We supply cell-culture laboratories with cabinets and bench equipment, and they keep asking us for a CO2 incubator.
Please design a benchtop CO2 incubator that several users can share, one after another, without passing on contamination.

1. It keeps cultures at 37 °C, 5 % CO2 and at least 90 % relative humidity, in a chamber of at least 130 L.
2. Two shelves, each for 10 kg of flasks and plates, can be set at five levels or more.
3. Shut, with all handles and connectors, it fits a bench space 800 mm wide, 1,000 mm deep and 900 mm high. It weighs no more than 150 kg.
4. Between users it sterilises itself with dry heat, at 180 °C for 30 minutes. Preparing it for this takes no tools. Outside surfaces stay below 70 °C.
5. No single control fault may leave the heating on.
6. Staff can look at the cultures, and draw a gas sample, without opening the chamber to the room.
7. Whatever closes the front swings past 90° and opens with one hand and no more than 50 N. The front can be locked.
8. Users' own cables and tubes reach the chamber through a passage at least 25 mm wide.
9. The inside is wiped with 70 % ethanol, and loose parts come out by hand.
10. Mains is 230 V through a detachable 10 A lead, with an IEC 60320 C14 inlet.
11. CO2 arrives at 2 bar, 2.5 bar at most, through a hose of 6 mm bore.
12. We expect to sell 1,500 a year. It is an upper-middle product: price matters, but a lost culture costs the customer more than the difference.
13. We have sheet-metal, machining, welding, coating and assembly shops. Regular suppliers do pressings, castings, mouldings, rubber, glass, springs, wire goods, insulation and electronics.

The designer's answer:

## What the duty asks

Sterilising sets the design. At 37 °C the chamber stands about 15 K above the room, and I estimate 70 W of loss. At 180 °C the same path loses about 70 × 158/15 = 740 W. Heaters of 1,200 W and 150 W, a 25 W fan and a 25 W supply make 1,400 W, or 6.1 A from the 10 A lead. That leaves roughly 600 W for warming up.

## Getting heat evenly into the walls

| Option | Result |
|---|---|
| Water jacket | 20 mm round the walls is 2.07 m × 0.5 m × 20 mm, or 21 kg, and it boils at 100 °C. Out. |
| Heating foil on the chamber | No fan, but the side walls carry 36 embossed shelf supports. Foil would bridge their hollows and overheat there. |
| Air jacket with fan | Takes 180 °C and any wall shape. Chosen. |

A fan behind the chamber drives 30 L/s down behind a baffle, forward over a tubular heater and up round the walls. At 70 W the air warms by 70/(1.13 × 1,007 × 0.030) = 2.1 K. The baffle lies between heater and chamber floor. I still expect the floor to run about 1 K above the chamber air.

## Keeping that heat from the housing

From the centre line outward the width is 250 chamber, 1 wall, 36 air, 1 jacket, 1 play, 50 insulation and 1 housing: 340 mm, so 680 mm in all. Mats of 75 mm would still fit the bench space, but would add half as much again of a heavy material.

The jacket box lies in its mats and touches no housing sheet. The chamber's flange stands on 1.5 mm spacers, and 4 mm slots round the mouth of the front frame lengthen the heat's way outward. Most of the electrics hang on a partition behind the back mat.

## A chamber without seams

A folded and welded chamber needs little tooling, but its seams must be ground and its shelf rails leave crevices. At 1,500 a year I can pay for drawing it in one piece: 500 × 600 × 500 mm, corners of 75 mm and a back radius of 30 mm, about 147 L.

Six levels of supports are embossed in the walls, so shelves need no rails. A shelf's weakest edge is its 12 mm rear flange. Counted alone, with half of an evenly spread 100 N, it sees 50 × 497/8 = 3,100 N mm on 24 mm³, or 130 MPa, against about 205 MPa yield. Nothing holds a shelf down. Drawn 180 mm with an even load it still balances; beyond that the user carries it. Flasks weighing 10 kg could tip out that way, so the need for a safe loaded shelf is missed. Before release each shelf must get a draw stop and a hold-down against tipping, both released by hand; the model has neither.

Hooks behind the last supports would stop a shelf after 15 mm. But to free them it must be lifted by 10 mm, and under the cable passage the top level leaves only 6 mm. The shelf also has 1.5 mm of play at each side, so a guide that keeps both hooks in line has to be worked out with them. That may cost a change to the chamber's embossing tools.

## Looking in without losing gas

One insulated door with a window would do for looking, but its outer pane would be hard to keep below 70 °C during sterilising. I use two doors: a 5 mm toughened glass door on the chamber, and an insulated door over it. A foil behind the outer door's liner is meant to keep the glass above the dew point, which needs a test. A silicone plug in the glass takes a sampling needle.

The glass door's knob turns a tongue 90° behind a catch and bends the gasket's lip from 10.5 to 8.5 mm. The outer lever turns a 16 mm crank through 45°, which moves a lock bar 2 × 16 × sin 22.5° = 12.2 mm. Ramps on its hooks draw the door 3 mm onto its gasket. The door must be shut with the lever down; it is no slam lock. A keyed push lock in the lever bolts into the door's skin.

## Gas, moisture and runaway heat

CO2 passes a valve that is shut at rest, a filter and a 1 mm jet. The jet draws chamber air through side holes into a 4 mm mixing tube, so I give the chamber no fan of its own. An open pan of about 0.9 L on the warm floor gives the moisture. The CO2 sensor can't take 180 °C, so it unplugs by hand first. It then misses the heat, so a way to disinfect it between users must be worked out and proven before release.

Each heater has its own solid-state relay. Both are fed through one safety relay, to be driven by a separate controller on the main board with its own probe element, and through a 250 °C cut-out.

## Materials and processes

| Pieces | Material | Process and what it asks |
|---|---|---|
| Housing, outer door, plinth | steel DC01 | laser, brake, powder, with housing and door welded first; bend radius equal to thickness |
| Jacket walls, rear wall, partition | galvanised DX51D | laser, brake |
| Baffle, jacket floor | stainless 304 | the same; they face the heater |
| Chamber | stainless 304 | drawn in stages, pierced, embossed; large radii, sloped flanks |
| Shelves, pan | stainless 304 | punched and folded; drawn with 10° walls |
| Glass door | soda-lime glass | drilled, then toughened; fittings bonded on |
| Glass hinge leaves | stainless 304 | investment cast, bore reamed |
| Lock bar, strikers | steel S235 | laser, brake, zinc |
| Gaskets, plugs | silicone | hot pressed |
| Knob, catch | PPS-GF40 | injection moulded; they see 180 °C |
| Lever; control pod | PA6-GF30; PC-ABS V0 | injection moulded; draft, even walls |
| Insulation | ceramic fibre board | sawn or routed; plain outlines |

## Bought parts

Fan, heaters, cut-out, relays, supply, Pt100 probe, CO2 sensor, valve, filter, mains inlet and switch, push lock, feet, bushes and screws.

## Order of assembly

1. Weld and coat the housing; fit feet, strikers and hinge brackets.
2. Lay in the mats and slide the jacket in from behind.
3. Fit the chamber from the front, then back mat, gasket, probe, sensor socket and port.
4. Fit the partition with its electrics, then the fan.
5. Fit the plinth, hang the outer door, and add pod, lock bar, inner frame and liner.
6. Put in pan and shelves, hang the glass door, close the rear wall.

## Check against the brief

| Need | Verdict |
|---|---|
| 1 Volume | Met: 147 L against 130 |
| 1 Climate | To be tested; humidity relies on the open pan |
| 2 Shelves | Six levels: met. Safe with 10 kg: missed, as a drawn shelf can tip. Shelf bending met when seated, for a spread load; embossed supports and a loaded draw to be tested |
| 3 Size | Met: 694 × 899 × 819 mm over strap keeper, port, lock button, gas coupling and top pivot, within 800 × 1,000 × 900. Whether the plugged-in lead and hose can bend in the 101 mm left behind has to be worked out |
| 3 Mass | With the dense fibre board my estimate is about 128 kg. Below 150; to be weighed |
| 4 Sterilising | To be tested; sensor out and pan emptied by hand. The sensor's own disinfection has yet to be worked out |
| 4 Outside below 70 °C | To be tested; estimate 50 to 60 °C at the front corners. The cable passage's steel tube leads heat out at the side; its outer end has yet to be calculated |
| 5 Single fault | To be tested, once the control circuit, not in the model yet, is drawn and its faults analysed; solid-state relays, safety relay and cut-out lie in series |
| 6 Looking, sampling | Met: through the shut glass door and its silicone plug; that the glass stays free of dew is to be tested |
| 7 Swing, lock | Met: outer door 141°, glass door 99°; keyed lock |
| 7 Force, one hand | To be tested, each catch in turn; estimate 20 N against 50 |
| 8 Passage | Bore met: 30 mm against 25. A plug that seals round cables isn't in the model yet and must be added |
| 9 Cleaning | Met: shelves, pan, its frame and both gaskets come out by hand; steel, glass, silicone and PPS stand 70 % ethanol |
| 10 Mains | Met: 6.1 A of 10, C14 |
| 11 Gas | Pipe wall met: 0.25 × 4/(2 × 1) = 0.5 MPa at 2.5 bar, against 205; joints to be leak tested. The filter's pressure rating and the coupling's fit to a 6 mm bore are to be settled with their suppliers |
| 12 Cost | Not costed; the chamber's tools are the largest risk |

design.py (build123d, millimetres) builds the pieces and their assembly, and ends with product, the parts list, where each made piece names the folder of its shop programs. Its other words: bodies: what moves as one, the first standing still; joins: how the copies of a body hold; joints: a tree, each at 0 in the pose drawn; after: joints that move first; holds_by: the pair that keeps a setting, or hand, or load; loose: taken away before the rest moves; flexible: thin and springy; stops: copies that meet at the end of a range; loops: pins that close a linkage; followers: pushed along until they touch; springs: their two ends; order: each copy with the way it comes from, and how far; show: about six seconds of the product at work; comes_out: pulls right out; along: threaded on before the wire is fixed; pushed: stays until it is moved on; bends: pressed aside as the other moves; limbs: a latch, tab or flap that bends as part of its piece; carries: the load of its use; yearly: how many are made in a year; spec: the ratings, loads, sizes and flows of such a product; harnesses: wires and cables with their ends, holds and runs, cut to length. Part 1 of 3:

FILE: design.py
"""Benchtop CO2 incubator, 150 L, with an air jacket. Both doors stand open."""
from math import cos, radians, sin, tan

from build123d import *


# Cabinet: its front is y = 0
WIDTH, DEPTH, TOP, UNDER, MID = 680, 730, 815, 12, 440
SHEET, BASE_T, POST_T = 1, 2, 2.5
SEAM, REAR_LIP, BASE_REAR = 275, 22, 51
FOOT_THREAD, FOOT_SPIGOT, NUT_PLATE_T = 8, 16, 5
PLINTH_TOP, PLINTH_OUT = 57, 92
HALF, POST_BACK = WIDTH / 2, SHEET + POST_T
BREAK_AT, BREAK_W = 29, 4  # slots round the mouth keep the chamber's heat from the housing
PILOT, CLEAR4, CLEAR5 = 3.2, 4.6, 5.5  # for ST4.2 screws, past M4 and ST4.2, past M5
BLIND, DRILL_POINT = {4: (3.3, 9, 12), 5: (4.2, 13, 17)}, 0.3  # thread: drill, depth tapped, depth drilled; the point per diameter
# Chamber
MOUTH_W, MOUTH_H, CHAMBER_D, MOUTH_R = 500, 600, 500, 75
BACK_R, LIP_R, FLANGE = 30, 5, 24
SPACER, SEAL_FOOT, PINCH = 1.5, 4, 0.3  # chamber flange and door liner stand on spacers, and each gasket's foot is pinched behind their edge
FLANGE_FACE = SPACER + SHEET
FLOOR = MID - MOUTH_H / 2
BEAD_L, BEAD_W, BEAD_H, BEAD_SLOPE, BEAD_PITCH, BEAD_COUNT = 102, 18, 6, 35, (150, 66), (3, 6)
BEAD_Y, BEAD_Z = 240, 411
EMBOSS_RIM, EMBOSS_T = 3, 0.8  # the sheet stretches and thins where it is embossed
BOSS_Y, BOSS_D, BOSS_H = (116, 424), 20, 4
PORT_Y, PORT_Z, PORT_D, PORT_WALL, PORT_BORE, BREATHER = 320, 630, 40, 1.5, 30, 8
SHELF_W, SHELF_D, SHELF_FRONT = 497, 440, 16
SHELF_HOLE, SHELF_PITCH, SHELF_COUNT, SHELF_STRIP = 12, (24, 21), (9, 20), 36  # one field of holes at each side of a plain strip
PAN_W, PAN_L, PAN_H, PAN_T, PAN_Y = 150, 214, 32, 0.8, sum(BOSS_Y) / 2
PAN_WIRE, PAN_FRAME_W, PAN_FRAME_L, PAN_FRAME_R, PAN_FRAME_GAP, PAN_EYE = 3, 147, 211, 6, 0.4, BOSS_D / 2 + 2
NOZZLE_L, NOZZLE_THREAD, NOZZLE_BORE, THROAT_Z, INTAKE_Z, INTAKE_D, JET_D, FEED_D, SOCKET_D = 40, 10, 4, 10, 20, 3, 2.5, 6, 20
RING_FREE, RING_T = 1, 0.8  # the sealing rings under the back wall's fittings, free and tightened
RELIEF_END = RING_T + 1.6
# Air jacket and insulation
MAT, THIN_MAT, MAT_PLAY, DUCT_TOP = 50, 20, 1, 44
MAT_X, MAT_TOP = HALF - SHEET - MAT, TOP - SHEET - MAT
JACKET_X, JACKET_LOW, JACKET_HIGH = MAT_X - MAT_PLAY, UNDER + BASE_T + MAT, MAT_TOP - MAT_PLAY
JACKET_FRONT, JACKET_BACK = POST_BACK + MAT_PLAY + THIN_MAT, 552
JACKET_MID, JACKET_H = (JACKET_LOW + JACKET_HIGH) / 2, JACKET_HIGH - JACKET_LOW
PARTITION, PARTITION_H, MAT_FRONT = JACKET_BACK + 2 * SHEET + MAT, 680, 16
STEM = PARTITION + 14 - CHAMBER_D  # of the fittings that reach from the chamber into the rear bay
POST_D, POST_L = 12, JACKET_BACK - CHAMBER_D - SHEET
HEATER_X, HEATER_Z, HEATER_D, HEATER_L, HEATER_EARTH = 150, 100, 8.5, 420, 115
BAFFLE_FRONT, BAFFLE_LOW, BAFFLE_HIGH, PLENUM = 80, 120, 730, 30
FAN_D, FAN_EYE, FAN_PLUG, FAN_SCREW = 120, 96, 124, 69
# Glass door
GLASS_W, GLASS_H, GLASS_T, GLASS_R, GLASS_GAP, GLASS_OPEN = 556, 660, 5, 105, 8.5, 44
GLASS_FACE = -GLASS_GAP - GLASS_T
SEAL_W, SEAL_H, SEAL_ROOT, GLASS_HOLE = 38, 10.5, (7, 4.4), 12
HINGE_X, HINGE_Z, HINGE_PIN, HINGE_SET, EAR_R, EAR_T = 284, (MID - 150, MID + 150), 5, 2.6, 4.6, 2
LEAF_L, LEAF_H, LEAF_T, BLOCK_L, BLOCK_T, HINGE_SHANK = 41, 50, 2, 19, 6.5, HINGE_PIN - 0.1
HINGE_Y, HINGE_H = GLASS_FACE + HINGE_SET, LEAF_H + 2 * EAR_T + 0.8
HINGE_FOOT, HINGE_SCREW = 9, 10  # from the pin to its screws
KNOB_X, KNOB_UP, KNOB_TURN, KNOB_PINS, LATCH_R, LATCH_T, TONGUE_Z, TONGUE_STEP = -238, 30, 90, 13, 27, 2, 7, 6
STUD_D, STOP_D, STOP_L, CLIP_D, CLIP_T, CLIP_GROOVE, CLIP_Z = 6, 5, TONGUE_Z + 1.5, 5, 0.7, 0.75, TONGUE_Z + LATCH_T + 0.7
CATCH_X, CATCH_SCREW, CATCH_LIP = -300, 18, TONGUE_Z + LATCH_T - TONGUE_STEP - GLASS_FACE
# Outer door, drawn shut
DOOR_H, DOOR_IN, DOOR_OUT, DOOR_OPEN, DOOR_WIDEST, DOOR_SQUEEZE = 750, -30, -92, 92.2, 140.9, 3
DOOR_LOW, DOOR_SKIN = TOP - DOOR_H, DOOR_OUT + SHEET
PIVOT_X, PIVOT_Y, PIVOT_D, BUSH_D, BRACKET_T, BRACKET_W, HANG = 325, -41, 12, 14, 5, 20, 14
GASKET_W, GASKET_H, GASKET_R, LINER_T, RAIL_T = 670, 732, 120, 0.8, 2
LINER_IN, OPENING = 2, (650, 694, 106)  # the liner's edge lies in the gasket, clear of the door's frame
LINER_Y, PIVOT_COLLAR = DOOR_IN + SPACER, DOOR_LOW - 1 - PLINTH_TOP + SHEET
PIVOT_TOP = PIVOT_COLLAR + HANG - 2.5
CUP_D, CUP_DEPTH, CUP_RIM = 64, 16, 100
STRIKER_X, STRIKER_DZ, STRIKER_T, STRIKER_OUT, STRIKER_EYE = -323, 345, 2.5, 50, 45.5
BAR_X, BAR_T, GUIDE_X, GUIDE_DZ, GUIDE_WASHER = STRIKER_X - 1, 2, -312.5, 323, 1.6
BAR_FACE = DOOR_IN - SHEET - GUIDE_WASHER
LEVER_X, LEVER_Z, LEVER_L, LEVER_H, LEVER_TURN, HUB, LOCK_AT = -303, 434, 146, 46, 45, 42, 38
CRANK_R, CRANK_HUB, CRANK_T, CRANK_PIN, SLEEVE_D, SLEEVE_L, LEVER_SEAT, LEVER_SCREW, PIVOT_BORE = 16, 14, 4, 8, 20, 48, 21, 25, 10
CASE_W, CASE_L, CASE_T, CRANK_PIN_L, SHIM_T, SPRING_H = 59, 200, 3, 9, 1, 1.2
CRANK_DEEP = SLEEVE_L + 1 + SHIM_T + SPRING_H
BAR_TRAVEL = 2 * CRANK_R * sin(radians(LEVER_TURN / 2))
STRAP_Z = 457
# Push lock: z = 0 is the lever's face
PLUNGE, BUTTON_DEEP, LOCK_SPRING_L = 6, 14, 20
PAWL_Z, PAWL_W, PAWL_H, NOSE_W, PAWL_PLAY = -10.5, 5, 3, 3, 0.1
PAWL_SEAT, PAWL_SPRING_L, PAWL_SHOULDER, GROOVE_R, PAWL_DROP, OVERTRAVEL = -4.5, 5, 4.5, 6.8, 1, 0.2
# Control pod: its corner lies 2 inside the door's upper left one; u runs right and v up from there
POD_SIDE, POD_TIP, POD_H, POD_WALL, POD_DRAFT, POD_R = 297, 14, 52, 3, 1.5, 4.5
POD_BEVEL, SIDE_SLOPE, TIP_SLOPE = 25, 13, 24  # the bevel's height, and its angle along the sides and at the two tips
SWITCH_HOLE, SWITCH_AT = (28.7, 22), 125  # for a 31 x 25 rocker switch
ROCKER_Z, ROCKER_TILT, POLES, PIN_BORE, PIN_GUIDE_D, PIN_GUIDE_L = 1.1, 8, (-5.5, 5.5), 3.1, 4.8, 11
FULCRUM_Z, BLADE_L, BLADE_W, BLADE_T, BLADE_TILT, LUG_GAP, LUG_H = -13, 17, 5, 0.6, 10, 6.5, 4.4
PIN_L, PIN_NOSE, PIN_LIFT, SWITCH_SPRING_L = 7, 1, 0.6, 7
PIN_REACH = ((ROCKER_Z - FULCRUM_Z) * cos(radians(BLADE_TILT)) - BLADE_T - PIN_NOSE) / cos(radians(ROCKER_TILT + BLADE_TILT)) + PIN_NOSE
NICHE_W, NICHE_DEEP, NICHE_RIB = 37, 9, 28.5  # it guards the switch against knocks
PANEL, PANEL_W, PANEL_H, PANEL_DEEP, FILM_T = (104, -77), 114, 96, 8, 0.25
PANEL_BACK = POD_H - PANEL_DEEP - POD_WALL
DISPLAYS, KEYS = [(0, 14), (0, -11)], [(20 * k, -34) for k in range(-2, 3)]  # from the panel's middle
LAMPS = [(du, v + dv) for _, v in DISPLAYS for du, dv in ((-27, 5), (-27, -5), (27, 5))]
DISPLAY_BOARD, DISPLAY_HOLES, DISPLAY_GAP = (124, 100), [(u, v) for u in (-53, 53) for v in (-20, 42)], 10
KEY_SWITCH_H, KEY_PLAY = 4.3, 0.4  # a 6 x 6 tactile switch with 0.25 of travel
MAIN_BOARD, MAIN_HOLES, BOARD_T = (130, 90), [(u, v) for u in (-60, 60) for v in (-40, 40)], 1.6

UP, DOWN, FORE, AFT, LEFT, RIGHT = (0, 0, 1), (0, 0, -1), (0, -1, 0), (0, 1, 0), (-1, 0, 0), (1, 0, 0)
LOW = (Align.CENTER, Align.CENTER, Align.MIN)
HIGH = (Align.CENTER, Align.CENTER, Align.MAX)
CORNER = (Align.MIN, Align.MIN, Align.MIN)


# A place is named for the way that its z axis points
def front(x, y, z):
    return Plane((x, y, z), (1, 0, 0), (0, -1, 0)).location


def rear(x, y, z):
    return Plane((x, y, z), (-1, 0, 0), (0, 1, 0)).location


def side(way, x, y, z):
    return Plane((x, y, z), (0, way, 0), (way, 0, 0)).location


def down(x, y, z):
    return Location((x, y, z), (180, 0, 0))


def swung(x, y, angle):
    return Pos(x, y) * Rot(0, 0, angle) * Pos(-x, -y)


DOOR, GLASS = swung(PIVOT_X, PIVOT_Y, DOOR_OPEN), swung(HINGE_X, HINGE_Y, GLASS_OPEN)
LATCH = GLASS * front(KNOB_X, GLASS_FACE, MID)
KNOB = LATCH * Rot(0, 0, -KNOB_UP)
LEVER = front(LEVER_X, DOOR_OUT, LEVER_Z)
HANDLE = DOOR * LEVER * Rot(0, 0, -LEVER_TURN)  # it points down while the door is open
CRANK = HANDLE * Pos(0, 0, -CRANK_DEEP) * Rot(0, 0, LEVER_TURN / 2)
LOCK = HANDLE * Pos(LOCK_AT, 0, LEVER_H + 1)
LOCK_SPRING, PAWL_SPRING = LOCK * Pos(0, 0, -BUTTON_DEEP - LOCK_SPRING_L), LOCK * side(1, PAWL_SEAT, 0, PAWL_Z)
POD = front(2 - HALF, DOOR_OUT, TOP - 2)
KEYPAD = POD * Pos(*PANEL, PANEL_BACK)
NICHE = Plane((SWITCH_AT, SWITCH_AT - POD_SIDE - POD_TIP, 0), (1, 1, 0), (1, -1, 0)).location * Rot(-POD_DRAFT, 0, 0) * Pos(0, 0, -NICHE_DEEP)
SWITCH = NICHE * Pos(0, NICHE_RIB / 2)
NOZZLE, SENSOR, PROBE = (front(x, CHAMBER_D + SHEET + ring * RING_T, z) for x, z, ring in ((0, 695, 1), (34, 686, -1), (0, MID, -1)))
POD_SWITCH, FILTER = DOOR * POD * SWITCH, NOZZLE * Location((0, 0, -STEM - 17), (0, 180, 0))
ROCKER = POD_SWITCH * Location((0, 0, ROCKER_Z), (0, -ROCKER_TILT, 0))
SWITCH_PINS = [ROCKER * Pos(0, v, PIN_L - PIN_REACH) for v in POLES]
BLADES = [POD_SWITCH * Location((0, v, FULCRUM_Z), (0, BLADE_TILT, 0)) for v in POLES]
STRIKER_Z = (MID - STRIKER_DZ, MID + STRIKER_DZ)
BRACKET_Z = (PLINTH_TOP - SHEET - BRACKET_T / 2, MID + STRIKER_DZ)
STRIKERS = [Location((STRIKER_X, 0, z), (0, turn, 0)) for z, turn in zip(STRIKER_Z, (0, 180))]
BRACKETS = [Location((PIVOT_X, 0, z), (0, turn, 0)) for z, turn in zip(BRACKET_Z, (0, 180))]
CHAMBER = front(0, -FLANGE_FACE, MID)
BEADS = [side(way, way * (MOUTH_W / 2 + SHEET), BEAD_Y, BEAD_Z) * place for way in (-1, 1) for place in GridLocations(*BEAD_PITCH, *BEAD_COUNT)]
BOSSES = [Pos(0, y, FLOOR) for y in BOSS_Y]
PORT_ENDS = [side(-1, MOUTH_W / 2, PORT_Y, PORT_Z), side(1, HALF, PORT_Y, PORT_Z)]
FEET = [Pos(x, y, UNDER) for x in (-322, 322) for y in (25, 675)]
NUT_PLATES = [rear(x, POST_BACK, z) for x, z in ((CATCH_X, MID), *[(HINGE_X + HINGE_FOOT, z) for z in HINGE_Z])]
# Electrics and gas parts behind the partition
DECK = PARTITION + SHEET
BOARD, VALVE, SUPPLY, RELAY = rear(130, DECK, 520), rear(-130, DECK, 520), rear(250, DECK + SHEET, 330), rear(20, DECK, 330)
SINK, SINK_T, SWITCHER_SCREW, SUPPLY_SCREW, CARRIER_SCREW = rear(95, DECK, 330), 1.5, 23.8, 27.5, 47
SWITCHERS = [SINK * Pos(0, 0, SINK_T), rear(170, DECK, 330)]
HEATER, CUT_OUT = front(0, JACKET_BACK, HEATER_Z), rear(-60, JACKET_BACK + SHEET, 210)
HEATER_ENDS = [HEATER * Pos(x, 0) for x in (-HEATER_X, HEATER_X, HEATER_EARTH)]
FAN, TERMINALS, TERMINAL_SCREW = rear(-20, DECK, 595), rear(235, DECK, 115), 30
INLET, ALARM, COUPLING = (rear(x, DEPTH - 2 * SHEET, 38) for x in (200, -40, -130))
DOOR_EARTH, LINER_EARTH = Pos(170, -50, DOOR_LOW + SHEET), front(-182, LINER_Y, 565) * Rot(0, 0, 180)
EARTHS = [Pos(265, 680, UNDER), DOOR * DOOR_EARTH, rear(170, PARTITION, 175)]
EARTH_TOPS = [place * Pos(0, 0, t + 0.8 * rings) for place, t, rings in zip(EARTHS, (BASE_T, RAIL_T, SHEET), (2, 1, 1))]  # over the ring terminals
DOOR_SENSOR = Pos(-285, -77, DOOR_LOW)  # it looks down at the plinth
FRONT_GROMMET, POD_GROMMET = front(308, SHEET, 29), POD * Pos(48, -160)
FOIL_PAD = front(-160, LINER_Y - 1, 600)
# Tie mounts; the wires run along their x
UPRIGHT = Rot(0, 0, 90)
WALL_TIES = {"riser": rear(290, DECK, 160) * UPRIGHT, **{f"mains {k}": rear(300 - 75 * k, DECK, 235) for k in (1, 2, 3, 4)}, "link 1": rear(300, DECK, 380) * UPRIGHT,
             "link 2": rear(215, DECK, 445), "drive": rear(122, DECK, 435) * UPRIGHT, "alarm 1": rear(-25, DECK, 130) * UPRIGHT, "alarm 2": rear(-25, DECK, 340) * UPRIGHT,
             "fan 1": rear(-65, DECK, 310) * UPRIGHT, "fan 2": rear(-65, DECK, 465) * UPRIGHT}
SIDE_TIES = {f"data {k}": side(-1, HALF - SHEET, 660, z) * UPRIGHT for k, z in enumerate((150, 350), 1)}
DOOR_TIES = {**{f"sill {k}": rear(x, DOOR_SKIN, 110) for k, x in enumerate((215, 0, -215), 1)}, **{f"stile {k}": rear(-269, DOOR_SKIN, z) * UPRIGHT for k, z in enumerate((190, 370, 550), 1)}}
BASE_TIES = {"duct": Pos(312, DECK + 15, UNDER + BASE_T) * UPRIGHT}
TIES = {**BASE_TIES, **SIDE_TIES, **WALL_TIES, **{name: DOOR * place for name, place in DOOR_TIES.items()}}

# Screws
CHAMBER_SCREWS = [front(x, -FLANGE_FACE, MID + dz) for x in (-265, 265) for dz in (-200, 0, 200)]
CHAMBER_HOLES = [(CHAMBER_SCREWS, CLEAR4), ([NOZZLE, PROBE], NOZZLE_THREAD + 0.2), ([SENSOR], SOCKET_D + 0.2)]
PLINTH_SCREWS = [front(x, -SHEET, PLINTH_TOP + 9) for x in (-266, 0, 266)]
STRIKER_SCREWS = [place * front(0, 0, 13) for place in STRIKERS]
BRACKET_SCREWS = [place * front(0, 0, z) for place in BRACKETS for z in (19, 35)]
BLANK_SCREWS = [front(CATCH_X, 0, MID + dz) for dz in (-197, 197)]
CATCH_SCREWS = [front(CATCH_X, -3, MID + dz) for dz in (-CATCH_SCREW, CATCH_SCREW)]
HINGE_SCREWS = [front(HINGE_X + HINGE_FOOT, -2, z + dz) for z in HINGE_Z for dz in (-HINGE_SCREW, HINGE_SCREW)]
REAR_SCREWS = [rear(x, DEPTH, z) for x in (12 - HALF, HALF - 12) for z in (90, MID, 790)]
POST_SCREWS = [rear(x, JACKET_BACK + SHEET, 300) for x in (-200, 200)]
FOOT_SCREWS = [Pos(x, DECK + 11, UNDER + BASE_T + SHEET) for x in (-230, 80, 230)]
PARTITION_SCREWS = [rear(x, DECK, JACKET_LOW + PARTITION_H / 2 + dz) for x in (-304, 304) for dz in (-320, 0, 320)]
UNIT_SCREWS = [place * Pos(0, v, 3) for place, reach in ((RELAY, 26), (VALVE * Rot(0, 0, 90), 24), *[(s, SWITCHER_SCREW) for s in SWITCHERS]) for v in (-reach, reach)]
UNIT_SCREWS += [TERMINALS * Pos(u, 0, 3) for u in (-TERMINAL_SCREW, TERMINAL_SCREW)] + [SUPPLY * Pos(0, v) for v in (-CARRIER_SCREW, CARRIER_SCREW)]
FAN_SCREWS = [FAN * Rot(0, 0, turn) * Pos(FAN_SCREW, 0, 2) for turn in (0, 120, 240)]
HEATER_SCREWS = [rear(x, JACKET_BACK + 2 * SHEET, HEATER_Z) for x in (-HEATER_X - 20, HEATER_X + 20)]
SUPPLY_SCREWS = [SUPPLY * down(0, v, -SHEET) for v in (-SUPPLY_SCREW, SUPPLY_SCREW)]
CUT_OUT_SCREWS = [CUT_OUT * Pos(u, 0, 0.8) for u in (-12, 12)]
STANDOFFS = [BOARD * Pos(u, v, -SHEET) for u, v in MAIN_HOLES]
LINER_SCREWS = [rear(x, LINER_Y + LINER_T, MID + dz) for x in (-190, 0, 190) for dz in (-355, 355)]
GUIDE_SCREWS = [rear(GUIDE_X, DOOR_IN, MID + dz) for dz in (-GUIDE_DZ, GUIDE_DZ)]
POD_BOSSES = [(15.5, -15.5), (45, -225), (248, -34)]  # the first is reached by the hole plug, the others once the liner is off
POD_SCREWS = [POD * down(u, v, -SHEET) for u, v in POD_BOSSES]
DISPLAY_SCREWS = [KEYPAD * down(u, v, -DISPLAY_GAP - BOARD_T) for u, v in DISPLAY_HOLES]
HOLE_PLUG = rear(STRIKER_X, DOOR_IN, TOP - 13)


# Features that many pieces share
def pierce(places, d, length=16):
    with Locations(*places):
        Cylinder(d / 2, length, mode=Mode.SUBTRACT)


def window(places, w, h, length=16):
    with Locations(*places):
        Box(w, h, length, mode=Mode.SUBTRACT)


def block(first, second, mode=Mode.ADD):
    with Locations(tuple(map(min, first, second))):
        Box(*[abs(a - b) for a, b in zip(first, second)], align=CORNER, mode=mode)


def level(part, z):
    """The edges that lie flat at this height."""
    return part.edges().filter_by(lambda edge: all(abs((edge @ u).Z - z) < 0.001 for u in (0, 0.5, 1)))


def flange(start, width, t, *legs, r=None):
    """Sheet that runs on along x from start. Each leg is a bend (+ is up, inner radius r, or t by default) and a straight length."""
    r = r or t
    with BuildPart() as strip:
        for angle, length in legs:
            centre = r + t if angle > 0 else -r
            if angle:
                with BuildSketch(Plane(start * Pos(0, 0, t / 2) * Rot(0, 90, 0))):
                    Rectangle(t, width)
                revolve(axis=Axis((0, 0, centre), (0, -angle, 0)).located(start), revolution_arc=abs(angle))
                start = start * Pos(0, 0, centre) * Rot(0, -angle, 0) * Pos(0, 0, -centre)
            if length:
                with Locations(start):
                    Box(length, width, t, align=(Align.MIN, Align.CENTER, Align.MIN))
                start = start * Pos(length, 0)
    return strip.part


def tray(place, w, h, t, heights, spans=(0, 0, 0, 0)):
    """A panel of w x h outside, with flanges of these heights at +x, +y, -x and -y (negative: downward)."""
    reach = [size / 2 - 2 * t * bool(height) for size, height in zip((w, h, w, h), heights)]
    with BuildPart() as panel:
        block((-reach[2], -reach[3], 0), (reach[0], reach[1], t))
        for k, (height, span) in enumerate(zip(heights, spans)):
            if height:
                left, right = reach[(k + 1) % 4], reach[k - 1]
                start = Rot(0, 0, 90 * k) * Pos(reach[k], 0 if span else (left - right) / 2)
                add(flange(start, span or left + right, t, (90 if height > 0 else -90, abs(height) - 2 * t)))
    with BuildPart() as placed, Locations(place):
        add(panel.part)
    return placed.part


def dish(outline, depth, floor_r, lip_r, rim, t, taper=0):
    """A drawn shell that hangs under its rim at z = 0; outline(g) is its mouth, grown by g."""
    with BuildPart() as shell:
        for grow, mode in ((t, Mode.ADD), (0, Mode.SUBTRACT)):
            with BuildPart(mode=mode) as form:
                with BuildSketch(Plane.XY.offset(-grow)):
                    outline(grow * (1 - sin(radians(taper))) / cos(radians(taper)))
                extrude(amount=-depth, taper=taper)
                mouth = [edge.center() for edge in form.edges().group_by(Axis.Z)[-1]]
                with BuildSketch(Plane.XY.offset(-grow)):
                    outline(rim + t - grow)
                extrude(amount=t)
                fillet([e for e in form.edges() if any((e.center() - m).length < 0.01 for m in mouth)], lip_r - grow)
                fillet(form.edges().group_by(Axis.Z)[0], floor_r + grow)
    return shell.part


def ring(w, h, r, section):
    """A gasket: section is [(outward, up), ...] from the outline w x h with corners r."""
    with BuildPart() as gasket:
        for k, (u, v) in enumerate([(w / 2 - r, h / 2 - r), (h / 2 - r, w / 2 - r)] * 2):
            corner = Rot(0, 0, 90 * k) * Pos(u, v)
            with BuildSketch(Plane(corner * front(r, 0, 0)), mode=Mode.PRIVATE) as profile:
                Polygon(*section, align=None)
            extrude(profile.sketch, 2 * v, dir=Axis.Y.located(corner).direction * -1)
            revolve(profile.sketch, Axis.Z.located(corner), 90)
    return gasket.part


def turned(*steps):
    """A round piece along z from its outline [(diameter, z), ...]."""
    with BuildPart() as piece:
        with BuildSketch(Plane.XZ):
            Polygon(*[(d / 2, z) for d, z in steps], align=None)
        revolve(axis=Axis.Z)
    return piece.part


def tube(outer, bore, length):
    return turned((bore, 0), (outer, 0), (outer, length), (bore, length))


def rod(d, length):
    return turned((0, 0), (d, 0), (d, length), (0, length))


def blind_hole(z, way, m=5):
    """The outline of a tapped hole that enters at z, from the drill's point to its mouth."""
    drill, tapped, drilled = BLIND[m]
    return [(d, z + way * depth) for d, depth in ((0, drilled + DRILL_POINT * drill), (drill, drilled), (drill, tapped), (m, tapped), (m, 0))]


# Housing
def side_panel(way):
    with BuildPart() as panel:
        add(tray(side(-way, way * HALF, (DEPTH - SHEET) / 2, (TOP + UNDER) / 2), DEPTH - SHEET, TOP - UNDER, SHEET,
                 (HALF - SEAM, 0, REAR_LIP, 0) if way > 0 else (REAR_LIP, 0, HALF - SEAM, 0)))
        pierce(REAR_SCREWS, PILOT)
        front_holes(CLEAR5)
        if way > 0:
            pierce(PORT_ENDS, PORT_D + 0.4)
            pierce([FRONT_GROMMET], 24)
    return panel.part


def front_holes(blanked):
    pierce(CATCH_SCREWS + HINGE_SCREWS, CLEAR4)
    pierce(STRIKER_SCREWS + BRACKET_SCREWS, CLEAR5)
    pierce(BLANK_SCREWS, blanked)
    window([place * front(0, 0, 1.25) for place in STRIKERS], BRACKET_W + 0.6, 2 * STRIKER_T + 0.6)
    window([place * front(0, 0, 2) for place in BRACKETS], BRACKET_W + 0.6, BRACKET_T + 4.6)


def make_left_side():
    return side_panel(-1)


def make_right_side():
    return side_panel(1)


def make_top_panel():
    return tray(down(0, (DEPTH - SHEET) / 2, TOP), WIDTH - 2 * SHEET, DEPTH - 3 * SHEET, SHEET, (14, 14, 14, 14))


def make_base():
    with BuildPart() as base:
        add(tray(Pos(0, (DEPTH - SHEET) / 2, UNDER), WIDTH - 2 * SHEET, DEPTH - 3 * SHEET, BASE_T, (20, BASE_REAR, 20, 29)))
        pierce([FRONT_GROMMET], 16)
        pierce(FEET, FOOT_SPIGOT + 0.3)
        pierce(EARTHS[:1], 4)
        pierce(FOOT_SCREWS, PILOT)
        window([INLET], 27.5, 32)  # for the IEC C14 inlet
        pierce([ALARM, COUPLING], 12.2)
    return base.part


def make_foot_boss():  # spreads a foot's load to the base's fold
    return turned((FOOT_THREAD, 0), (FOOT_SPIGOT, 0), (FOOT_SPIGOT, BASE_T), (24, BASE_T), (24, BASE_T + 6), (FOOT_THREAD, BASE_T + 6))


def make_front_frame():
    with BuildPart() as frame:
        with BuildSketch(Plane.XZ):
            with Locations((0, (TOP + UNDER) / 2)):
                Rectangle(2 * SEAM - 0.6, TOP - UNDER)
            with Locations((0, MID)):
                mouth(LIP_R + 0.3, Mode.SUBTRACT)
                with GridLocations(88, MOUTH_H + 2 * BREAK_AT, 4, 2):
                    SlotOverall(80, BREAK_W, mode=Mode.SUBTRACT)
                with GridLocations(2 * SEAM, 1, 2, 1):
                    Rectangle(2 * BREAK_W, MOUTH_H - 2 * MOUTH_R, mode=Mode.SUBTRACT)
            for u, v, start in ((1, 1, 25), (-1, 1, 94), (-1, -1, 205), (1, -1, 274)):
                centre = (u * (MOUTH_W / 2 - MOUTH_R), MID + v * (MOUTH_H / 2 - MOUTH_R))
                SlotArc(CenterArc(centre, MOUTH_R + BREAK_AT, start, 61, mode=Mode.PRIVATE), BREAK_W, mode=Mode.SUBTRACT)
        extrude(amount=-SHEET)
        pierce(CHAMBER_SCREWS, CLEAR4)
        pierce(PLINTH_SCREWS, PILOT)
    return frame.part


def post(way):  # backs the seam and the door fittings; only three narrow tabs reach the hot chamber
    with BuildPart() as strip:
        block((way * (SEAM + 5), SHEET, 42), (way * (HALF - 2.3), POST_BACK, TOP - 15))
        for low, high in ((42, 120), (760, TOP - 15), *[(screw.position.Z - 7, screw.position.Z + 7) for screw in CHAMBER_SCREWS[:3]]):
            block((way * 257, SHEET, low), (way * (SEAM + 5), POST_BACK, high))
        pierce(CHAMBER_SCREWS, 4)
        pierce(PLINTH_SCREWS, CLEAR4)
        front_holes(5)
    return strip.part


def make_latch_post():
    return post(-1)


def make_hinge_post():
    return post(1)


def make_nut_plate():  # behind the catch and each glass hinge
    with BuildPart() as plate:
        Box(14, 48, NUT_PLATE_T, align=LOW)
        pierce([(0, way * v) for v in (HINGE_SCREW, CATCH_SCREW) for way in (-1, 1)], 4)
    return plate.part


def make_plinth():
    with BuildPart() as plinth:
        drop = PLINTH_TOP - UNDER
        add(tray(down(0, -PLINTH_OUT / 2 - SHEET, PLINTH_TOP), WIDTH, PLINTH_OUT - 2 * SHEET, SHEET, (drop, drop, drop, 0)))
        for screw in PLINTH_SCREWS:
            add(flange(Location((screw.position.X, -2 * SHEET, PLINTH_TOP - SHEET), (0, 0, 90)), 16, SHEET, (90, 14)))
        for way in (-1, 1):  # heels that bear on the cabinet
            add(flange(Plane((way * HALF, -2 * SHEET, UNDER + 15), AFT, (-way, 0, 0)).location, 30, SHEET, (90, 10)))
        pierce(PLINTH_SCREWS, CLEAR4)
        pierce([Pos(PIVOT_X, PIVOT_Y, PLINTH_TOP)], 19)
    return plinth.part


def make_rear_wall():
    with BuildPart() as wall:
        block((2 - HALF, DEPTH - SHEET, UNDER + BASE_REAR - 4), (HALF - 2, DEPTH, TOP - 1))
        pierce(REAR_SCREWS, CLEAR4)
        with BuildSketch(Plane.XZ.offset(-DEPTH)):
            with Locations((0, 140), (0, 765)):
                with GridLocations(100, 10, 6, 3):
                    SlotOverall(70, 3)
        extrude(amount=SHEET, mode=Mode.SUBTRACT)
    return wall.part


# Air jacket and insulation
def jacket_wall(way):  # the jacket is a closed box that lies in its mats and touches no part of the housing
    with BuildPart() as wall:
        block((way * (JACKET_X - SHEET), JACKET_FRONT, JACKET_LOW), (way * JACKET_X, PARTITION - MAT, JACKET_HIGH))
        if way > 0:
            pierce(PORT_ENDS[:1], PORT_D + 1, WIDTH / 4)
    return wall.part


def make_jacket_left():
    return jacket_wall(-1)


def make_jacket_right():
    return jacket_wall(1)


def make_jacket_deck():
    first, last = JACKET_FRONT + SHEET, PARTITION - MAT
    return tray(Pos(0, (first + last) / 2), 2 * (JACKET_X - SHEET), last - first, SHEET, (14, 14, 14, 14))


def make_jacket_floor():  # stainless, as it faces the heater
    return make_jacket_deck()


def lead_throughs(play):
    for places, d in (([NOZZLE, PROBE], 6 + play), ([SENSOR], 16 + play)):
        pierce(places, d, 2 * STEM)


def jacket_end(place):
    return tray(place, 2 * (JACKET_X - SHEET), JACKET_H - 4 * SHEET, SHEET, (14, 0, 14, 0), (JACKET_H - 32, 0) * 2)


def make_jacket_front():
    with BuildPart() as wall:
        add(jacket_end(rear(0, JACKET_FRONT, JACKET_MID)))
        with BuildSketch(Plane(rear(0, JACKET_FRONT, MID))):
            mouth(SHEET + 1.5)
        extrude(amount=3 * SHEET, mode=Mode.SUBTRACT)
    return wall.part


def make_jacket_back():
    with BuildPart() as back:
        add(jacket_end(front(0, JACKET_BACK + SHEET, JACKET_MID)))
        lead_throughs(2)
        window([HEATER], 2 * HEATER_X + 14, HEATER_D + 3)
        pierce([FAN], FAN_PLUG + 1, 2 * STEM)
        pierce(HEATER_SCREWS, PILOT)
        pierce(CUT_OUT_SCREWS, 2.2)
        pierce(POST_SCREWS, CLEAR5)
    return back.part


def make_baffle():  # leads the fan's air down the back and forward over the heater, and shades the chamber's floor from it
    wall, width = JACKET_BACK - PLENUM - SHEET, 2 * (JACKET_X - SHEET)
    with BuildPart() as baffle:
        add(tray(rear(0, wall, (BAFFLE_LOW + BAFFLE_HIGH) / 2 + SHEET), width, BAFFLE_HIGH - BAFFLE_LOW, SHEET,
                 (14, PLENUM + SHEET, 14, BAFFLE_FRONT - wall), (BAFFLE_HIGH - BAFFLE_LOW - 12, 0) * 2))
        for turn in (0, 180):
            edge = Location((0, (BAFFLE_FRONT + wall) / 2, BAFFLE_LOW + SHEET), (0, 0, turn)) * Pos(width / 2 - 2 * SHEET, 0)
            add(flange(edge, wall - BAFFLE_FRONT - 12, SHEET, (-90, 12)))
        lead_throughs(6)
        pierce([FAN], FAN_EYE, 2 * STEM)
        pierce(POST_SCREWS, POST_D + 3, 2 * MAT)
    return baffle.part


def make_bearer():
    return tray(down(0, 0, 0), 2 * (JACKET_X - SHEET), 40, SHEET, (16, 16, 16, 16))


def side_mat(way):
    with BuildPart() as mat:
        block((way * MAT_X, MAT_FRONT, DUCT_TOP), (way * (MAT_X + MAT), PARTITION - SHEET, MAT_TOP))
        if way > 0:
            pierce(PORT_ENDS[1:], PORT_D + 1, WIDTH / 4)
    return mat.part


def make_left_mat():
    return side_mat(-1)


def make_right_mat():
    return side_mat(1)


def make_deck_mat():
    with BuildPart() as mat:
        block((-JACKET_X, 5, 0), (JACKET_X, PARTITION, MAT))
    return mat.part


def make_corner_mat():
    with BuildPart() as mat:
        block((-24, MAT_FRONT, 0), (24, PARTITION, MAT))
    return mat.part


def make_front_mat():  # it hugs the chamber and so seals the jacket
    with BuildPart() as mat:
        with BuildSketch():
            with Locations((0, JACKET_MID - MID)):
                Rectangle(2 * JACKET_X, JACKET_H)
            mouth(SHEET, Mode.SUBTRACT)
            with Locations(*[(JACKET_X + 4, z - MID) for z in HINGE_Z]):  # for the hinges' nut plates
                SlotOverall(70, 16, rotation=90, mode=Mode.SUBTRACT)
        extrude(amount=THIN_MAT)
    return mat.part


def make_back_mat():
    with BuildPart() as mat:
        block((-JACKET_X, PARTITION - MAT, JACKET_LOW), (JACKET_X, PARTITION, MAT_TOP))
        lead_throughs(1)
        for places, d in (([FAN], FAN_PLUG + 1), ([CUT_OUT], 40), (HEATER_ENDS, 14), (POST_SCREWS + HEATER_SCREWS + SUPPLY_SCREWS, 11)):
            pierce(places, d, 2 * STEM)
    return mat.part


def make_partition_rail():  # welded to each side panel, so that the electrics hang on cold sheet
    with BuildPart() as rail:
        add(flange(Pos(-43, 0), PARTITION_H, SHEET, (0, 43 - 2 * SHEET), (90, 16)))
        pierce([(PARTITION_SCREWS[-1].position.X - HALF + SHEET, screw.position.Z - JACKET_LOW - PARTITION_H / 2) for screw in PARTITION_SCREWS[:3]], PILOT)
    return rail.part


def make_partition():
    with BuildPart() as plate:
        block((-314, PARTITION, JACKET_LOW), (314, DECK, JACKET_LOW + PARTITION_H))
        add(flange(Plane((0, PARTITION, JACKET_LOW), DOWN, AFT).location, 560, SHEET, (0, MAT - 2 * SHEET), (90, 18)))
        pierce(FOOT_SCREWS, CLEAR4)
        lead_throughs(4)
        pierce(HEATER_ENDS, 20, 200)
        pierce([FAN], FAN_PLUG + 1)
        pierce([CUT_OUT], 44, 200)
        pierce(PARTITION_SCREWS, CLEAR4)
        pierce(UNIT_SCREWS + FAN_SCREWS, PILOT)
        pierce(SUPPLY_SCREWS, 8)
        pierce(STANDOFFS, 4.2)
        pierce(EARTHS[2:], 4)
    return plate.part


def make_supply_carrier():  # the supply comes off with it, from behind
    with BuildPart() as carrier:
        Box(51, 2 * CARRIER_SCREW + 14, SHEET, align=HIGH)
        pierce([(0, -SUPPLY_SCREW), (0, SUPPLY_SCREW)], 3.5)
        pierce([(0, -CARRIER_SCREW), (0, CARRIER_SCREW)], CLEAR4)
    return carrier.part


def make_heat_sink():  # for the jacket heater's relay, 6 W
    with BuildPart() as sink:
        add(tray(Location(), 66, 80, SINK_T, (56, 0, 56, 0)))
        pierce([(0, -SWITCHER_SCREW), (0, SWITCHER_SCREW)], CLEAR4)
    return sink.part


# Chamber and what stands in it
def mouth(grow, mode=Mode.ADD):
    RectangleRounded(MOUTH_W + 2 * grow, MOUTH_H + 2 * grow, MOUTH_R + grow, mode=mode)


def chamber_form(outline=mouth, rim=FLANGE):
    return dish(outline, CHAMBER_D + FLANGE_FACE, BACK_R, LIP_R, rim, SHEET)


def drawn_chamber(outline=mouth):
    with BuildPart() as chamber:
        with Locations(CHAMBER):
            add(chamber_form(outline))
        for places, d in CHAMBER_HOLES:
            pierce(places, d)
        pierce(PORT_ENDS[:1], PORT_D - 2 * PORT_WALL)
    return chamber.part


def bead_outline(grow):
    SlotOverall(BEAD_L + 2 * grow, BEAD_W + 2 * grow)


def floor_boss():
    crown = (BOSS_D ** 2 / 4 + BOSS_H ** 2) / (2 * BOSS_H)
    with BuildPart() as boss:
        with BuildSketch(Plane.XZ):
            Rectangle(BOSS_D + 2 * EMBOSS_RIM, SHEET, align=(Align.CENTER, Align.MAX))
            with Locations((0, BOSS_H - crown)):
                Circle(crown)
                Circle(crown - EMBOSS_T, mode=Mode.SUBTRACT)
            with Locations((0, -SHEET)):
                Rectangle(BOSS_D, BOSS_D, align=Align.MIN, mode=Mode.INTERSECT)
        revolve(axis=Axis.Z)
    return boss.part


def make_chamber():  # one seamless pressing, with the shelf beads and the floor bosses embossed in its walls
    bead, boss = dish(bead_outline, BEAD_H, 2.5, 4, EMBOSS_RIM + 1, EMBOSS_T, BEAD_SLOPE), floor_boss()
    with BuildPart() as chamber:
        add(drawn_chamber())
        with BuildSketch(*BEADS):
            bead_outline(EMBOSS_RIM)
        with BuildSketch(*BOSSES):
            Circle(BOSS_D / 2 + 1)
        extrude(amount=-SHEET, mode=Mode.SUBTRACT)
        with Locations(*BEADS):
            add(bead)
        with Locations(*BOSSES):
            add(boss)
    return chamber.part


def make_chamber_post():  # carries the chamber's back in the jacket
    return turned((POST_D, 0), (POST_D, POST_L), (0, POST_L), *blind_hole(0, 1))


def make_chamber_gasket():  # its groove is pushed over the edge of the chamber's flange, and it pulls off for cleaning; the glass bends its lip back 2 with 30 N
    lip = [(6, FLANGE_FACE), SEAL_ROOT, (0, SEAL_H - 1), (0.4, SEAL_H), (1.2, SEAL_H), (8.5, 5.5)]
    face = [(10.5, 7.5), (22, 7.5), (26, 5), (31, 5), (33, 3), (SEAL_W, 2.5)]
    foot = [(SEAL_W, 0), (33, 0), (30.5, FLANGE_FACE), (27.5, FLANGE_FACE), (26, -PINCH), (FLANGE - SEAL_FOOT, -PINCH)]
    groove = [(FLANGE - SEAL_FOOT, SPACER), (FLANGE, SPACER), (FLANGE, FLANGE_FACE), (20.5, FLANGE_FACE), (19, 5.9), (11.4, 5.9), (9.5, FLANGE_FACE)]
    return ring(MOUTH_W, MOUTH_H, MOUTH_R, lip + face + foot + groove)


def shelf_holes():
    (du, dv), (nu, nv) = SHELF_PITCH, SHELF_COUNT
    return [(way * ((SHELF_STRIP + SHELF_HOLE) / 2 + (i + j % 2 / 2) * du), (j - (nv - 1) / 2) * dv) for way in (-1, 1) for j in range(nv) for i in range(nu)]


def make_shelf():
    with BuildPart() as shelf:
        add(tray(Location(), SHELF_W, SHELF_D, SHEET, (12, 12, 12, -18)))
        pierce(shelf_holes(), SHELF_HOLE)
    return shelf.part


def shelf_place(level):  # its bent edges lie on the beads' upper flanks
    slope, middle = radians(BEAD_SLOPE), BEAD_Z + BEAD_PITCH[1] * (level - (BEAD_COUNT[1] - 1) / 2)
    flank = BEAD_W / 2 - ((MOUTH_W - SHELF_W) / 2 + 3 * SHEET) * tan(slope)
    return Pos(0, SHELF_FRONT + SHELF_D / 2, middle + flank + (EMBOSS_T + 2 * SHEET) / cos(slope) - 2 * SHEET)


def make_water_pan(rim=8):
    return dish(lambda g: RectangleRounded(PAN_W + 2 * g, PAN_L + 2 * g, 26 + g), PAN_H - PAN_T, 6, 4, rim, PAN_T, 10)

def make_pan_frame():  # it lies on the floor with its eyes round the bosses; the pan stands free in it
    x, y, eye_y = PAN_FRAME_W / 2, PAN_FRAME_L / 2, BOSS_Y[1] - PAN_Y
    with BuildPart() as frame:
        with BuildLine() as path:
            FilletPolyline((x, 0), (x, y), (PAN_EYE, y), (PAN_EYE, eye_y), radius=PAN_FRAME_R)
            mirror(about=Plane.YZ)
            CenterArc((0, eye_y), PAN_EYE, 0, 180)
            mirror(about=Plane.XZ)
        with BuildSketch(Plane((x, 0), z_dir=AFT)):
            Circle(PAN_WIRE / 2)
        sweep(path=path.wire())
        window([(x, 0)], 2 * PAN_WIRE, PAN_FRAME_GAP)
    return frame.part


def make_nozzle():  # the gas jet draws chamber air through the side holes
    with BuildPart() as nozzle:
        add(turned((FEED_D + 0.1, -6), (15, -6), (16, -5.5), (16, 0), (NOZZLE_THREAD, 0), (NOZZLE_THREAD, RING_T), (NOZZLE_THREAD - 1.6, RING_T),
                   (NOZZLE_THREAD - 1.6, RELIEF_END), (NOZZLE_THREAD, RELIEF_END), (NOZZLE_THREAD, 8), (8, 9), (8, NOZZLE_L - 0.5), (7, NOZZLE_L),
                   (NOZZLE_BORE, NOZZLE_L), (NOZZLE_BORE, THROAT_Z), (JET_D, THROAT_Z - 0.45), (JET_D, -2), (FEED_D + 0.1, -2)))
        pierce([side(1, 0, 0, INTAKE_Z)], INTAKE_D)
    return nozzle.part


def make_jet_pipe():
    return tube(JET_D, 1, 26)


def make_feed_pipe():
    return tube(FEED_D, 4, STEM + 15)


def make_port_tube():
    return tube(PORT_D, PORT_D - 2 * PORT_WALL, HALF - MOUTH_W / 2 - SHEET)


def make_port_ring():
    stem = PORT_D - 2 * PORT_WALL + 1
    with BuildPart() as grommet:
        add(turned((PORT_BORE, 4), (57, 4), (57, 0), (stem, 0), (stem, -12), (stem - 3, -15), (PORT_BORE, -15)))
        fillet(grommet.edges().group_by(Axis.Z)[-1], 1.5)
        window([(0, 0, 4)], 0.5, 60, 0.6)  # seam
    return grommet.part


def make_port_plug():  # the chamber breathes through a sterile membrane in its hollow while gas is dosed or it heats
    with BuildPart() as plug:
        add(turned((BREATHER, 6), (54, 6), (54, 2), (36, 2), (36, 0), (PORT_BORE + 1, 0), (PORT_BORE + 1, -12), (PORT_BORE - 2, -15), (24, -15), (24, 2), (BREATHER, 2)))
        fillet(plug.edges().group_by(Axis.Z)[-1], 1.5)
    return plug.part


# Glass door
def make_glass_door():
    with BuildPart() as pane:
        with BuildSketch():
            RectangleRounded(GLASS_W, GLASS_H, GLASS_R)
            Circle(GLASS_HOLE / 2, mode=Mode.SUBTRACT)
        extrude(amount=GLASS_T)
    return pane.part


def make_measuring_port():  # a needle pierces its skin
    return turned((0, 1.5), (4, 1.5), (5, 3), (16, 3), (18, 2), (18, 0), (12.8, 0), (12.8, -GLASS_T), (14, -GLASS_T - 0.3), (11, -GLASS_T - 2.5), (8, -GLASS_T - 2.5), (7, 0), (0, 0))


def leaf_casting():  # x = 0 is the pin; a plate on the pane, and a raised block that reaches round the pane's edge
    with BuildPart() as leaf:
        with BuildSketch(Plane.XZ) as section:
            with BuildLine():
                knuckle = CenterArc((0, 0), EAR_R, 180, 180)
                steps = [(EAR_R, BLOCK_T), (-BLOCK_L, BLOCK_T), (-BLOCK_L, LEAF_T), (-LEAF_L, LEAF_T), (-LEAF_L, 0), (-EAR_R, 0)]
                Polyline(knuckle @ 1, *[(x, HINGE_SET + z) for x, z in steps], knuckle @ 0)
            make_face()
            fillet(section.vertices().group_by(Axis.Y)[-1].sort_by(Axis.X)[-1], 6)
            fillet(section.vertices().group_by(Axis.X)[1] + section.vertices().group_by(Axis.X)[2].sort_by(Axis.Y)[-1:], 1)
        extrude(amount=LEAF_H / 2, both=True)
        fillet(leaf.edges().filter_by(Axis.Z).group_by(Axis.X)[0], 3)
    return leaf.part


def make_hinge_leaf():
    with BuildPart() as leaf:
        add(leaf_casting())
        pierce([front(0, 0, 0)], HINGE_PIN, LEAF_H)
    return leaf.part


def pin_outline():
    shank, neck, head = HINGE_SHANK / 2, HINGE_PIN / 2 + 0.03, 3.5
    with BuildLine() as outline:
        dome = TangentArc((0, 5), (head, 3), tangent=(1, 0))
        Polyline(dome @ 1, (head, 0), (neck, 0), (neck, -EAR_T), (shank, -EAR_T - 0.3), (shank, 0.4 - HINGE_H), (shank - 0.4, -HINGE_H), (0, -HINGE_H))
    return outline.wire()


def make_hinge_pin():  # its knurled neck is pressed into the upper ear
    with BuildPart() as pin:
        with BuildSketch(Plane.XZ):
            make_face(pin_outline().close().edges())
        revolve(axis=Axis.Z)
    return pin.part


def make_hinge_base():  # x = 0 is the pin; its ears are round about it, clear of the pane's edge and of the outer door's gasket
    first, last = HINGE_FOOT - 5, HINGE_FOOT + 3.5
    with BuildPart() as base:
        add(tray(Pos((first + last) / 2, 0), last - first, HINGE_H, EAR_T, (0, 4.5, 0, 4.5)))
        block((last, 6 - HINGE_H / 2, 0), (HINGE_FOOT + 6, HINGE_H / 2 - 6, EAR_T))
        for y in (EAR_T - HINGE_H / 2, HINGE_H / 2):
            with BuildSketch(Plane.XZ.offset(-y)):
                with BuildLine():
                    eye = CenterArc((0, -HINGE_Y), EAR_R, 45, 200)
                    Polyline(eye @ 1, (first, 4.5), (last, 4.5), eye @ 0)
                make_face()
            extrude(amount=EAR_T)
        pierce([front(0, 0, -HINGE_Y)], HINGE_PIN, HINGE_H)
        pierce([(HINGE_FOOT, -HINGE_SCREW), (HINGE_FOOT, HINGE_SCREW)], CLEAR4)
    return base.part


def catch_room():  # for the tongue, with a lead-in under the lip; open through the foot for the mould's core
    with BuildPart() as room:
        with BuildSketch(Plane.YZ.offset(-7.6)):
            Polygon((-9.7, 0), (10.3, 0), (9, CATCH_LIP + 2), (2, CATCH_LIP), (-8.6, CATCH_LIP), align=None)
        extrude(amount=20)
        split(bisect_by=Plane((10, 0, CATCH_LIP + 2), z_dir=(-1, 0, -0.07)))
        split(bisect_by=Plane((-7.6, 0, 0), z_dir=(1, 0, -0.06)))
    return room.part


def make_catch():
    with BuildPart() as catch:
        with BuildSketch():
            RectangleRounded(20, 48, 2)
        extrude(amount=3)
        with BuildSketch():
            with Locations((0, -1.5)):
                Rectangle(20, 21)
        extrude(amount=CATCH_LIP + 3, taper=1)
        add(catch_room(), mode=Mode.SUBTRACT)
        pierce([(0, -CATCH_SCREW), (0, CATCH_SCREW)], CLEAR4)
    return catch.part


def knob_pins(z):
    return [Pos(0, v, z) for v in (-KNOB_PINS, KNOB_PINS)]


STOP_PIN = Rot(0, 0, -KNOB_TURN / 2) * Pos(KNOB_PINS, 0)


def make_latch_plate():
    edge = -GLASS_W / 2 - KNOB_X
    with BuildPart() as plate:
        with BuildSketch():
            with BuildLine():
                round_end = CenterArc((0, 0), LATCH_R, -90, 180)
                Polyline(round_end @ 1, (edge, LATCH_R), (edge, -LATCH_R), round_end @ 0)
            make_face()
        extrude(amount=LATCH_T)
        fillet(plate.edges().filter_by(Axis.Z).group_by(Axis.X)[0], 4)
        pierce([Location()], STUD_D + 0.2)
        pierce([STOP_PIN], STOP_D + 0.2)
        pierce([Rot(0, 0, -KNOB_UP) * pin for pin in knob_pins(0)], 5)  # for the knob's screws
    return plate.part


def make_latch_stud():  # the wave washer holds the tongue square on its wide collar
    return turned((0, 0.2), (STUD_D, 0.2), (STUD_D, LATCH_T), (20, LATCH_T), (20, TONGUE_Z), (STUD_D, TONGUE_Z), (STUD_D, CLIP_Z), (CLIP_D, CLIP_Z),
                  (CLIP_D, CLIP_Z + CLIP_GROOVE), (STUD_D, CLIP_Z + CLIP_GROOVE), (STUD_D, CLIP_Z + 2.1), (STUD_D - 0.6, CLIP_Z + 2.4), (0, CLIP_Z + 2.4))


def make_stop_pin():
    return rod(STOP_D, STOP_L)


def make_tongue():  # cranked toward the catch, outside the plate's corners
    slope = 50
    run = (TONGUE_STEP - 3 * LATCH_T * (1 - cos(radians(slope)))) / sin(radians(slope))
    with BuildPart() as tongue:
        with BuildSketch():
            Circle(20)
            Circle(STUD_D / 2 + 0.1, mode=Mode.SUBTRACT)
            SlotArc(CenterArc((0, 0), KNOB_PINS, 1 - KNOB_TURN / 2, KNOB_TURN - 2, mode=Mode.PRIVATE), STOP_D + 0.6, mode=Mode.SUBTRACT)
        extrude(amount=LATCH_T)
        add(flange(Rot(0, 0, 180) * Pos(10, 0), 16, LATCH_T, (0, 33), (-slope, run), (slope, 14)))
        fillet(tongue.edges().filter_by(Axis.Z).group_by(Axis.X)[0], 3)
        pierce(knob_pins(0), 2.5)
    return tongue.part


def make_knob():
    with BuildPart() as knob:
        for inset, mode in ((0, Mode.ADD), (2, Mode.SUBTRACT)):
            with BuildPart(mode=mode) as form:
                with BuildSketch():
                    Circle(22 - inset)
                extrude(amount=7 - inset, taper=3)
                with BuildSketch():
                    RectangleRounded(13 - 2 * inset, 38 - 2 * inset, 5.5 - inset)
                extrude(amount=18 - inset, taper=3)
                fillet(level(form, 18 - inset), 3 - inset)
                fillet(level(form, 7 - inset), 1.2)
        with BuildSketch():
            with Locations(*knob_pins(0)):
                Circle(2.3)
        extrude(amount=17, taper=-0.5)
        with Locations(*knob_pins(0)):
            add(turned((0, 0), (1.9, 0), (1.6, 15), (0, 15)), mode=Mode.SUBTRACT)
    return knob.part


# Outer door
def angle_piece(t, reach, foot):
    """It passes out through the front; its foot lies behind the post."""
    return flange(Location((0, -reach, -t / 2), (0, 0, 90)), BRACKET_W, t, (0, reach + POST_BACK - t), (90, foot - 1.5 * t))


def make_striker():
    with BuildPart() as striker:
        add(angle_piece(STRIKER_T, STRIKER_OUT, 20))
        window([Pos(0, 7 - STRIKER_EYE)], 14, 14)
        fillet(striker.edges().filter_by(Axis.Z).group_by(Axis.Y)[0], 2)
        pierce([front(0, POST_BACK, 13)], CLEAR5)
    return striker.part


def bracket(hole):
    with BuildPart() as arm:
        add(angle_piece(BRACKET_T, -PIVOT_Y, 43))
        with Locations((0, PIVOT_Y)):
            Cylinder(BRACKET_W / 2, BRACKET_T)
        pierce([(0, PIVOT_Y)], hole)
        pierce([front(0, POST_BACK, z) for z in (19, 35)], 5)
    return arm.part


def make_lower_bracket():
    return bracket(PIVOT_D)


def make_upper_bracket():
    return bracket(CLEAR5)


def make_lower_pivot():  # hollow for the door's wires; the door's weight keeps it in its bracket, and retaining compound from turning
    top, d = PIVOT_TOP, PIVOT_D - 0.05
    return turned((PIVOT_BORE, -BRACKET_T), (d - 0.6, -BRACKET_T), (d, 0.3 - BRACKET_T), (d, 0), (18, 0), (18, PIVOT_COLLAR), (d, PIVOT_COLLAR), (d, top - 1), (d - 0.6, top), (PIVOT_BORE, top))


def make_upper_pivot():
    head, d = TOP + 1.5 - BRACKET_Z[1] - BRACKET_T / 2, PIVOT_D - 0.05
    return turned((d - 1, 0), (d, 0.5), (d, head), (20, head), (20, head + 1.2), (18.4, head + 2), (0, head + 2), *blind_hole(0, 1))


def make_door_shell():
    thick = DOOR_IN - DOOR_OUT
    turn = radians(DOOR_WIDEST - 90)
    slot_end = PIVOT_Y - (HALF - PIVOT_X) * tan(turn) - (BRACKET_W / 2 + 1) / cos(turn)  # it clears the upper bracket when wide open
    with BuildPart() as shell:
        add(tray(rear(0, DOOR_OUT, MID), WIDTH, DOOR_H, SHEET, (thick,) * 4))
        block((HALF - 2, DOOR_IN, BRACKET_Z[1] - HANG - 4), (HALF, slot_end, BRACKET_Z[1] + 4), Mode.SUBTRACT)
        pierce([(PIVOT_X, PIVOT_Y, z) for z in (DOOR_LOW, TOP)], BUSH_D + 0.4)
        pierce([LEVER], BUSH_D + 0.4)
        pierce([LEVER * Pos(LOCK_AT, 0)], 8)
        pierce([POD_GROMMET], 30)
        pierce([DOOR_SENSOR], 12.4)
        pierce(POD_SCREWS, CLEAR4)
    return shell.part


def make_door_rail():  # one at the top and one at the bottom
    inside = DOOR_H / 2 - SHEET
    with BuildPart() as rail:
        add(tray(Pos(0, DOOR_IN - SHEET - 15), WIDTH - 2 * SHEET - 0.4, 30, RAIL_T, (14, 27, 14, 0), (0, 590, 0, 0)))
        for way in (-1, 1):
            block((way * (PIVOT_X - 12), PIVOT_Y, 0), (way * (PIVOT_X + 9.8), DOOR_IN - SHEET, RAIL_T))
        pierce([(x, PIVOT_Y) for x in (-PIVOT_X, PIVOT_X)], BUSH_D)
        pierce([Pos(0, 0, inside - MID) * screw for screw in LINER_SCREWS], PILOT)
        pierce([Pos(0, 0, inside - MID) * DOOR_EARTH], 4)
    return rail.part


def make_door_frame():
    with BuildPart() as frame:
        add(tray(front(0, DOOR_IN, MID), WIDTH - 2 * SHEET - 1.4, DOOR_H - 2 * SHEET - 1.4, SHEET, (22, 0, 22, 0), (620, 0, 620, 0)))
        with BuildSketch(Plane.XZ.offset(-DOOR_IN)):
            with Locations((0, MID)):
                RectangleRounded(*OPENING)
        extrude(amount=SHEET, mode=Mode.SUBTRACT)
        window([front(STRIKER_X, DOOR_IN, z) for z in STRIKER_Z], BRACKET_W + 5, 12)
        block((PIVOT_X - 12, DOOR_IN, BRACKET_Z[1] - 5), (HALF, DOOR_IN - SHEET, BRACKET_Z[1] + 5), Mode.SUBTRACT)
        pierce(LINER_SCREWS + GUIDE_SCREWS, CLEAR4)
        pierce([HOLE_PLUG], 10)
    return frame.part
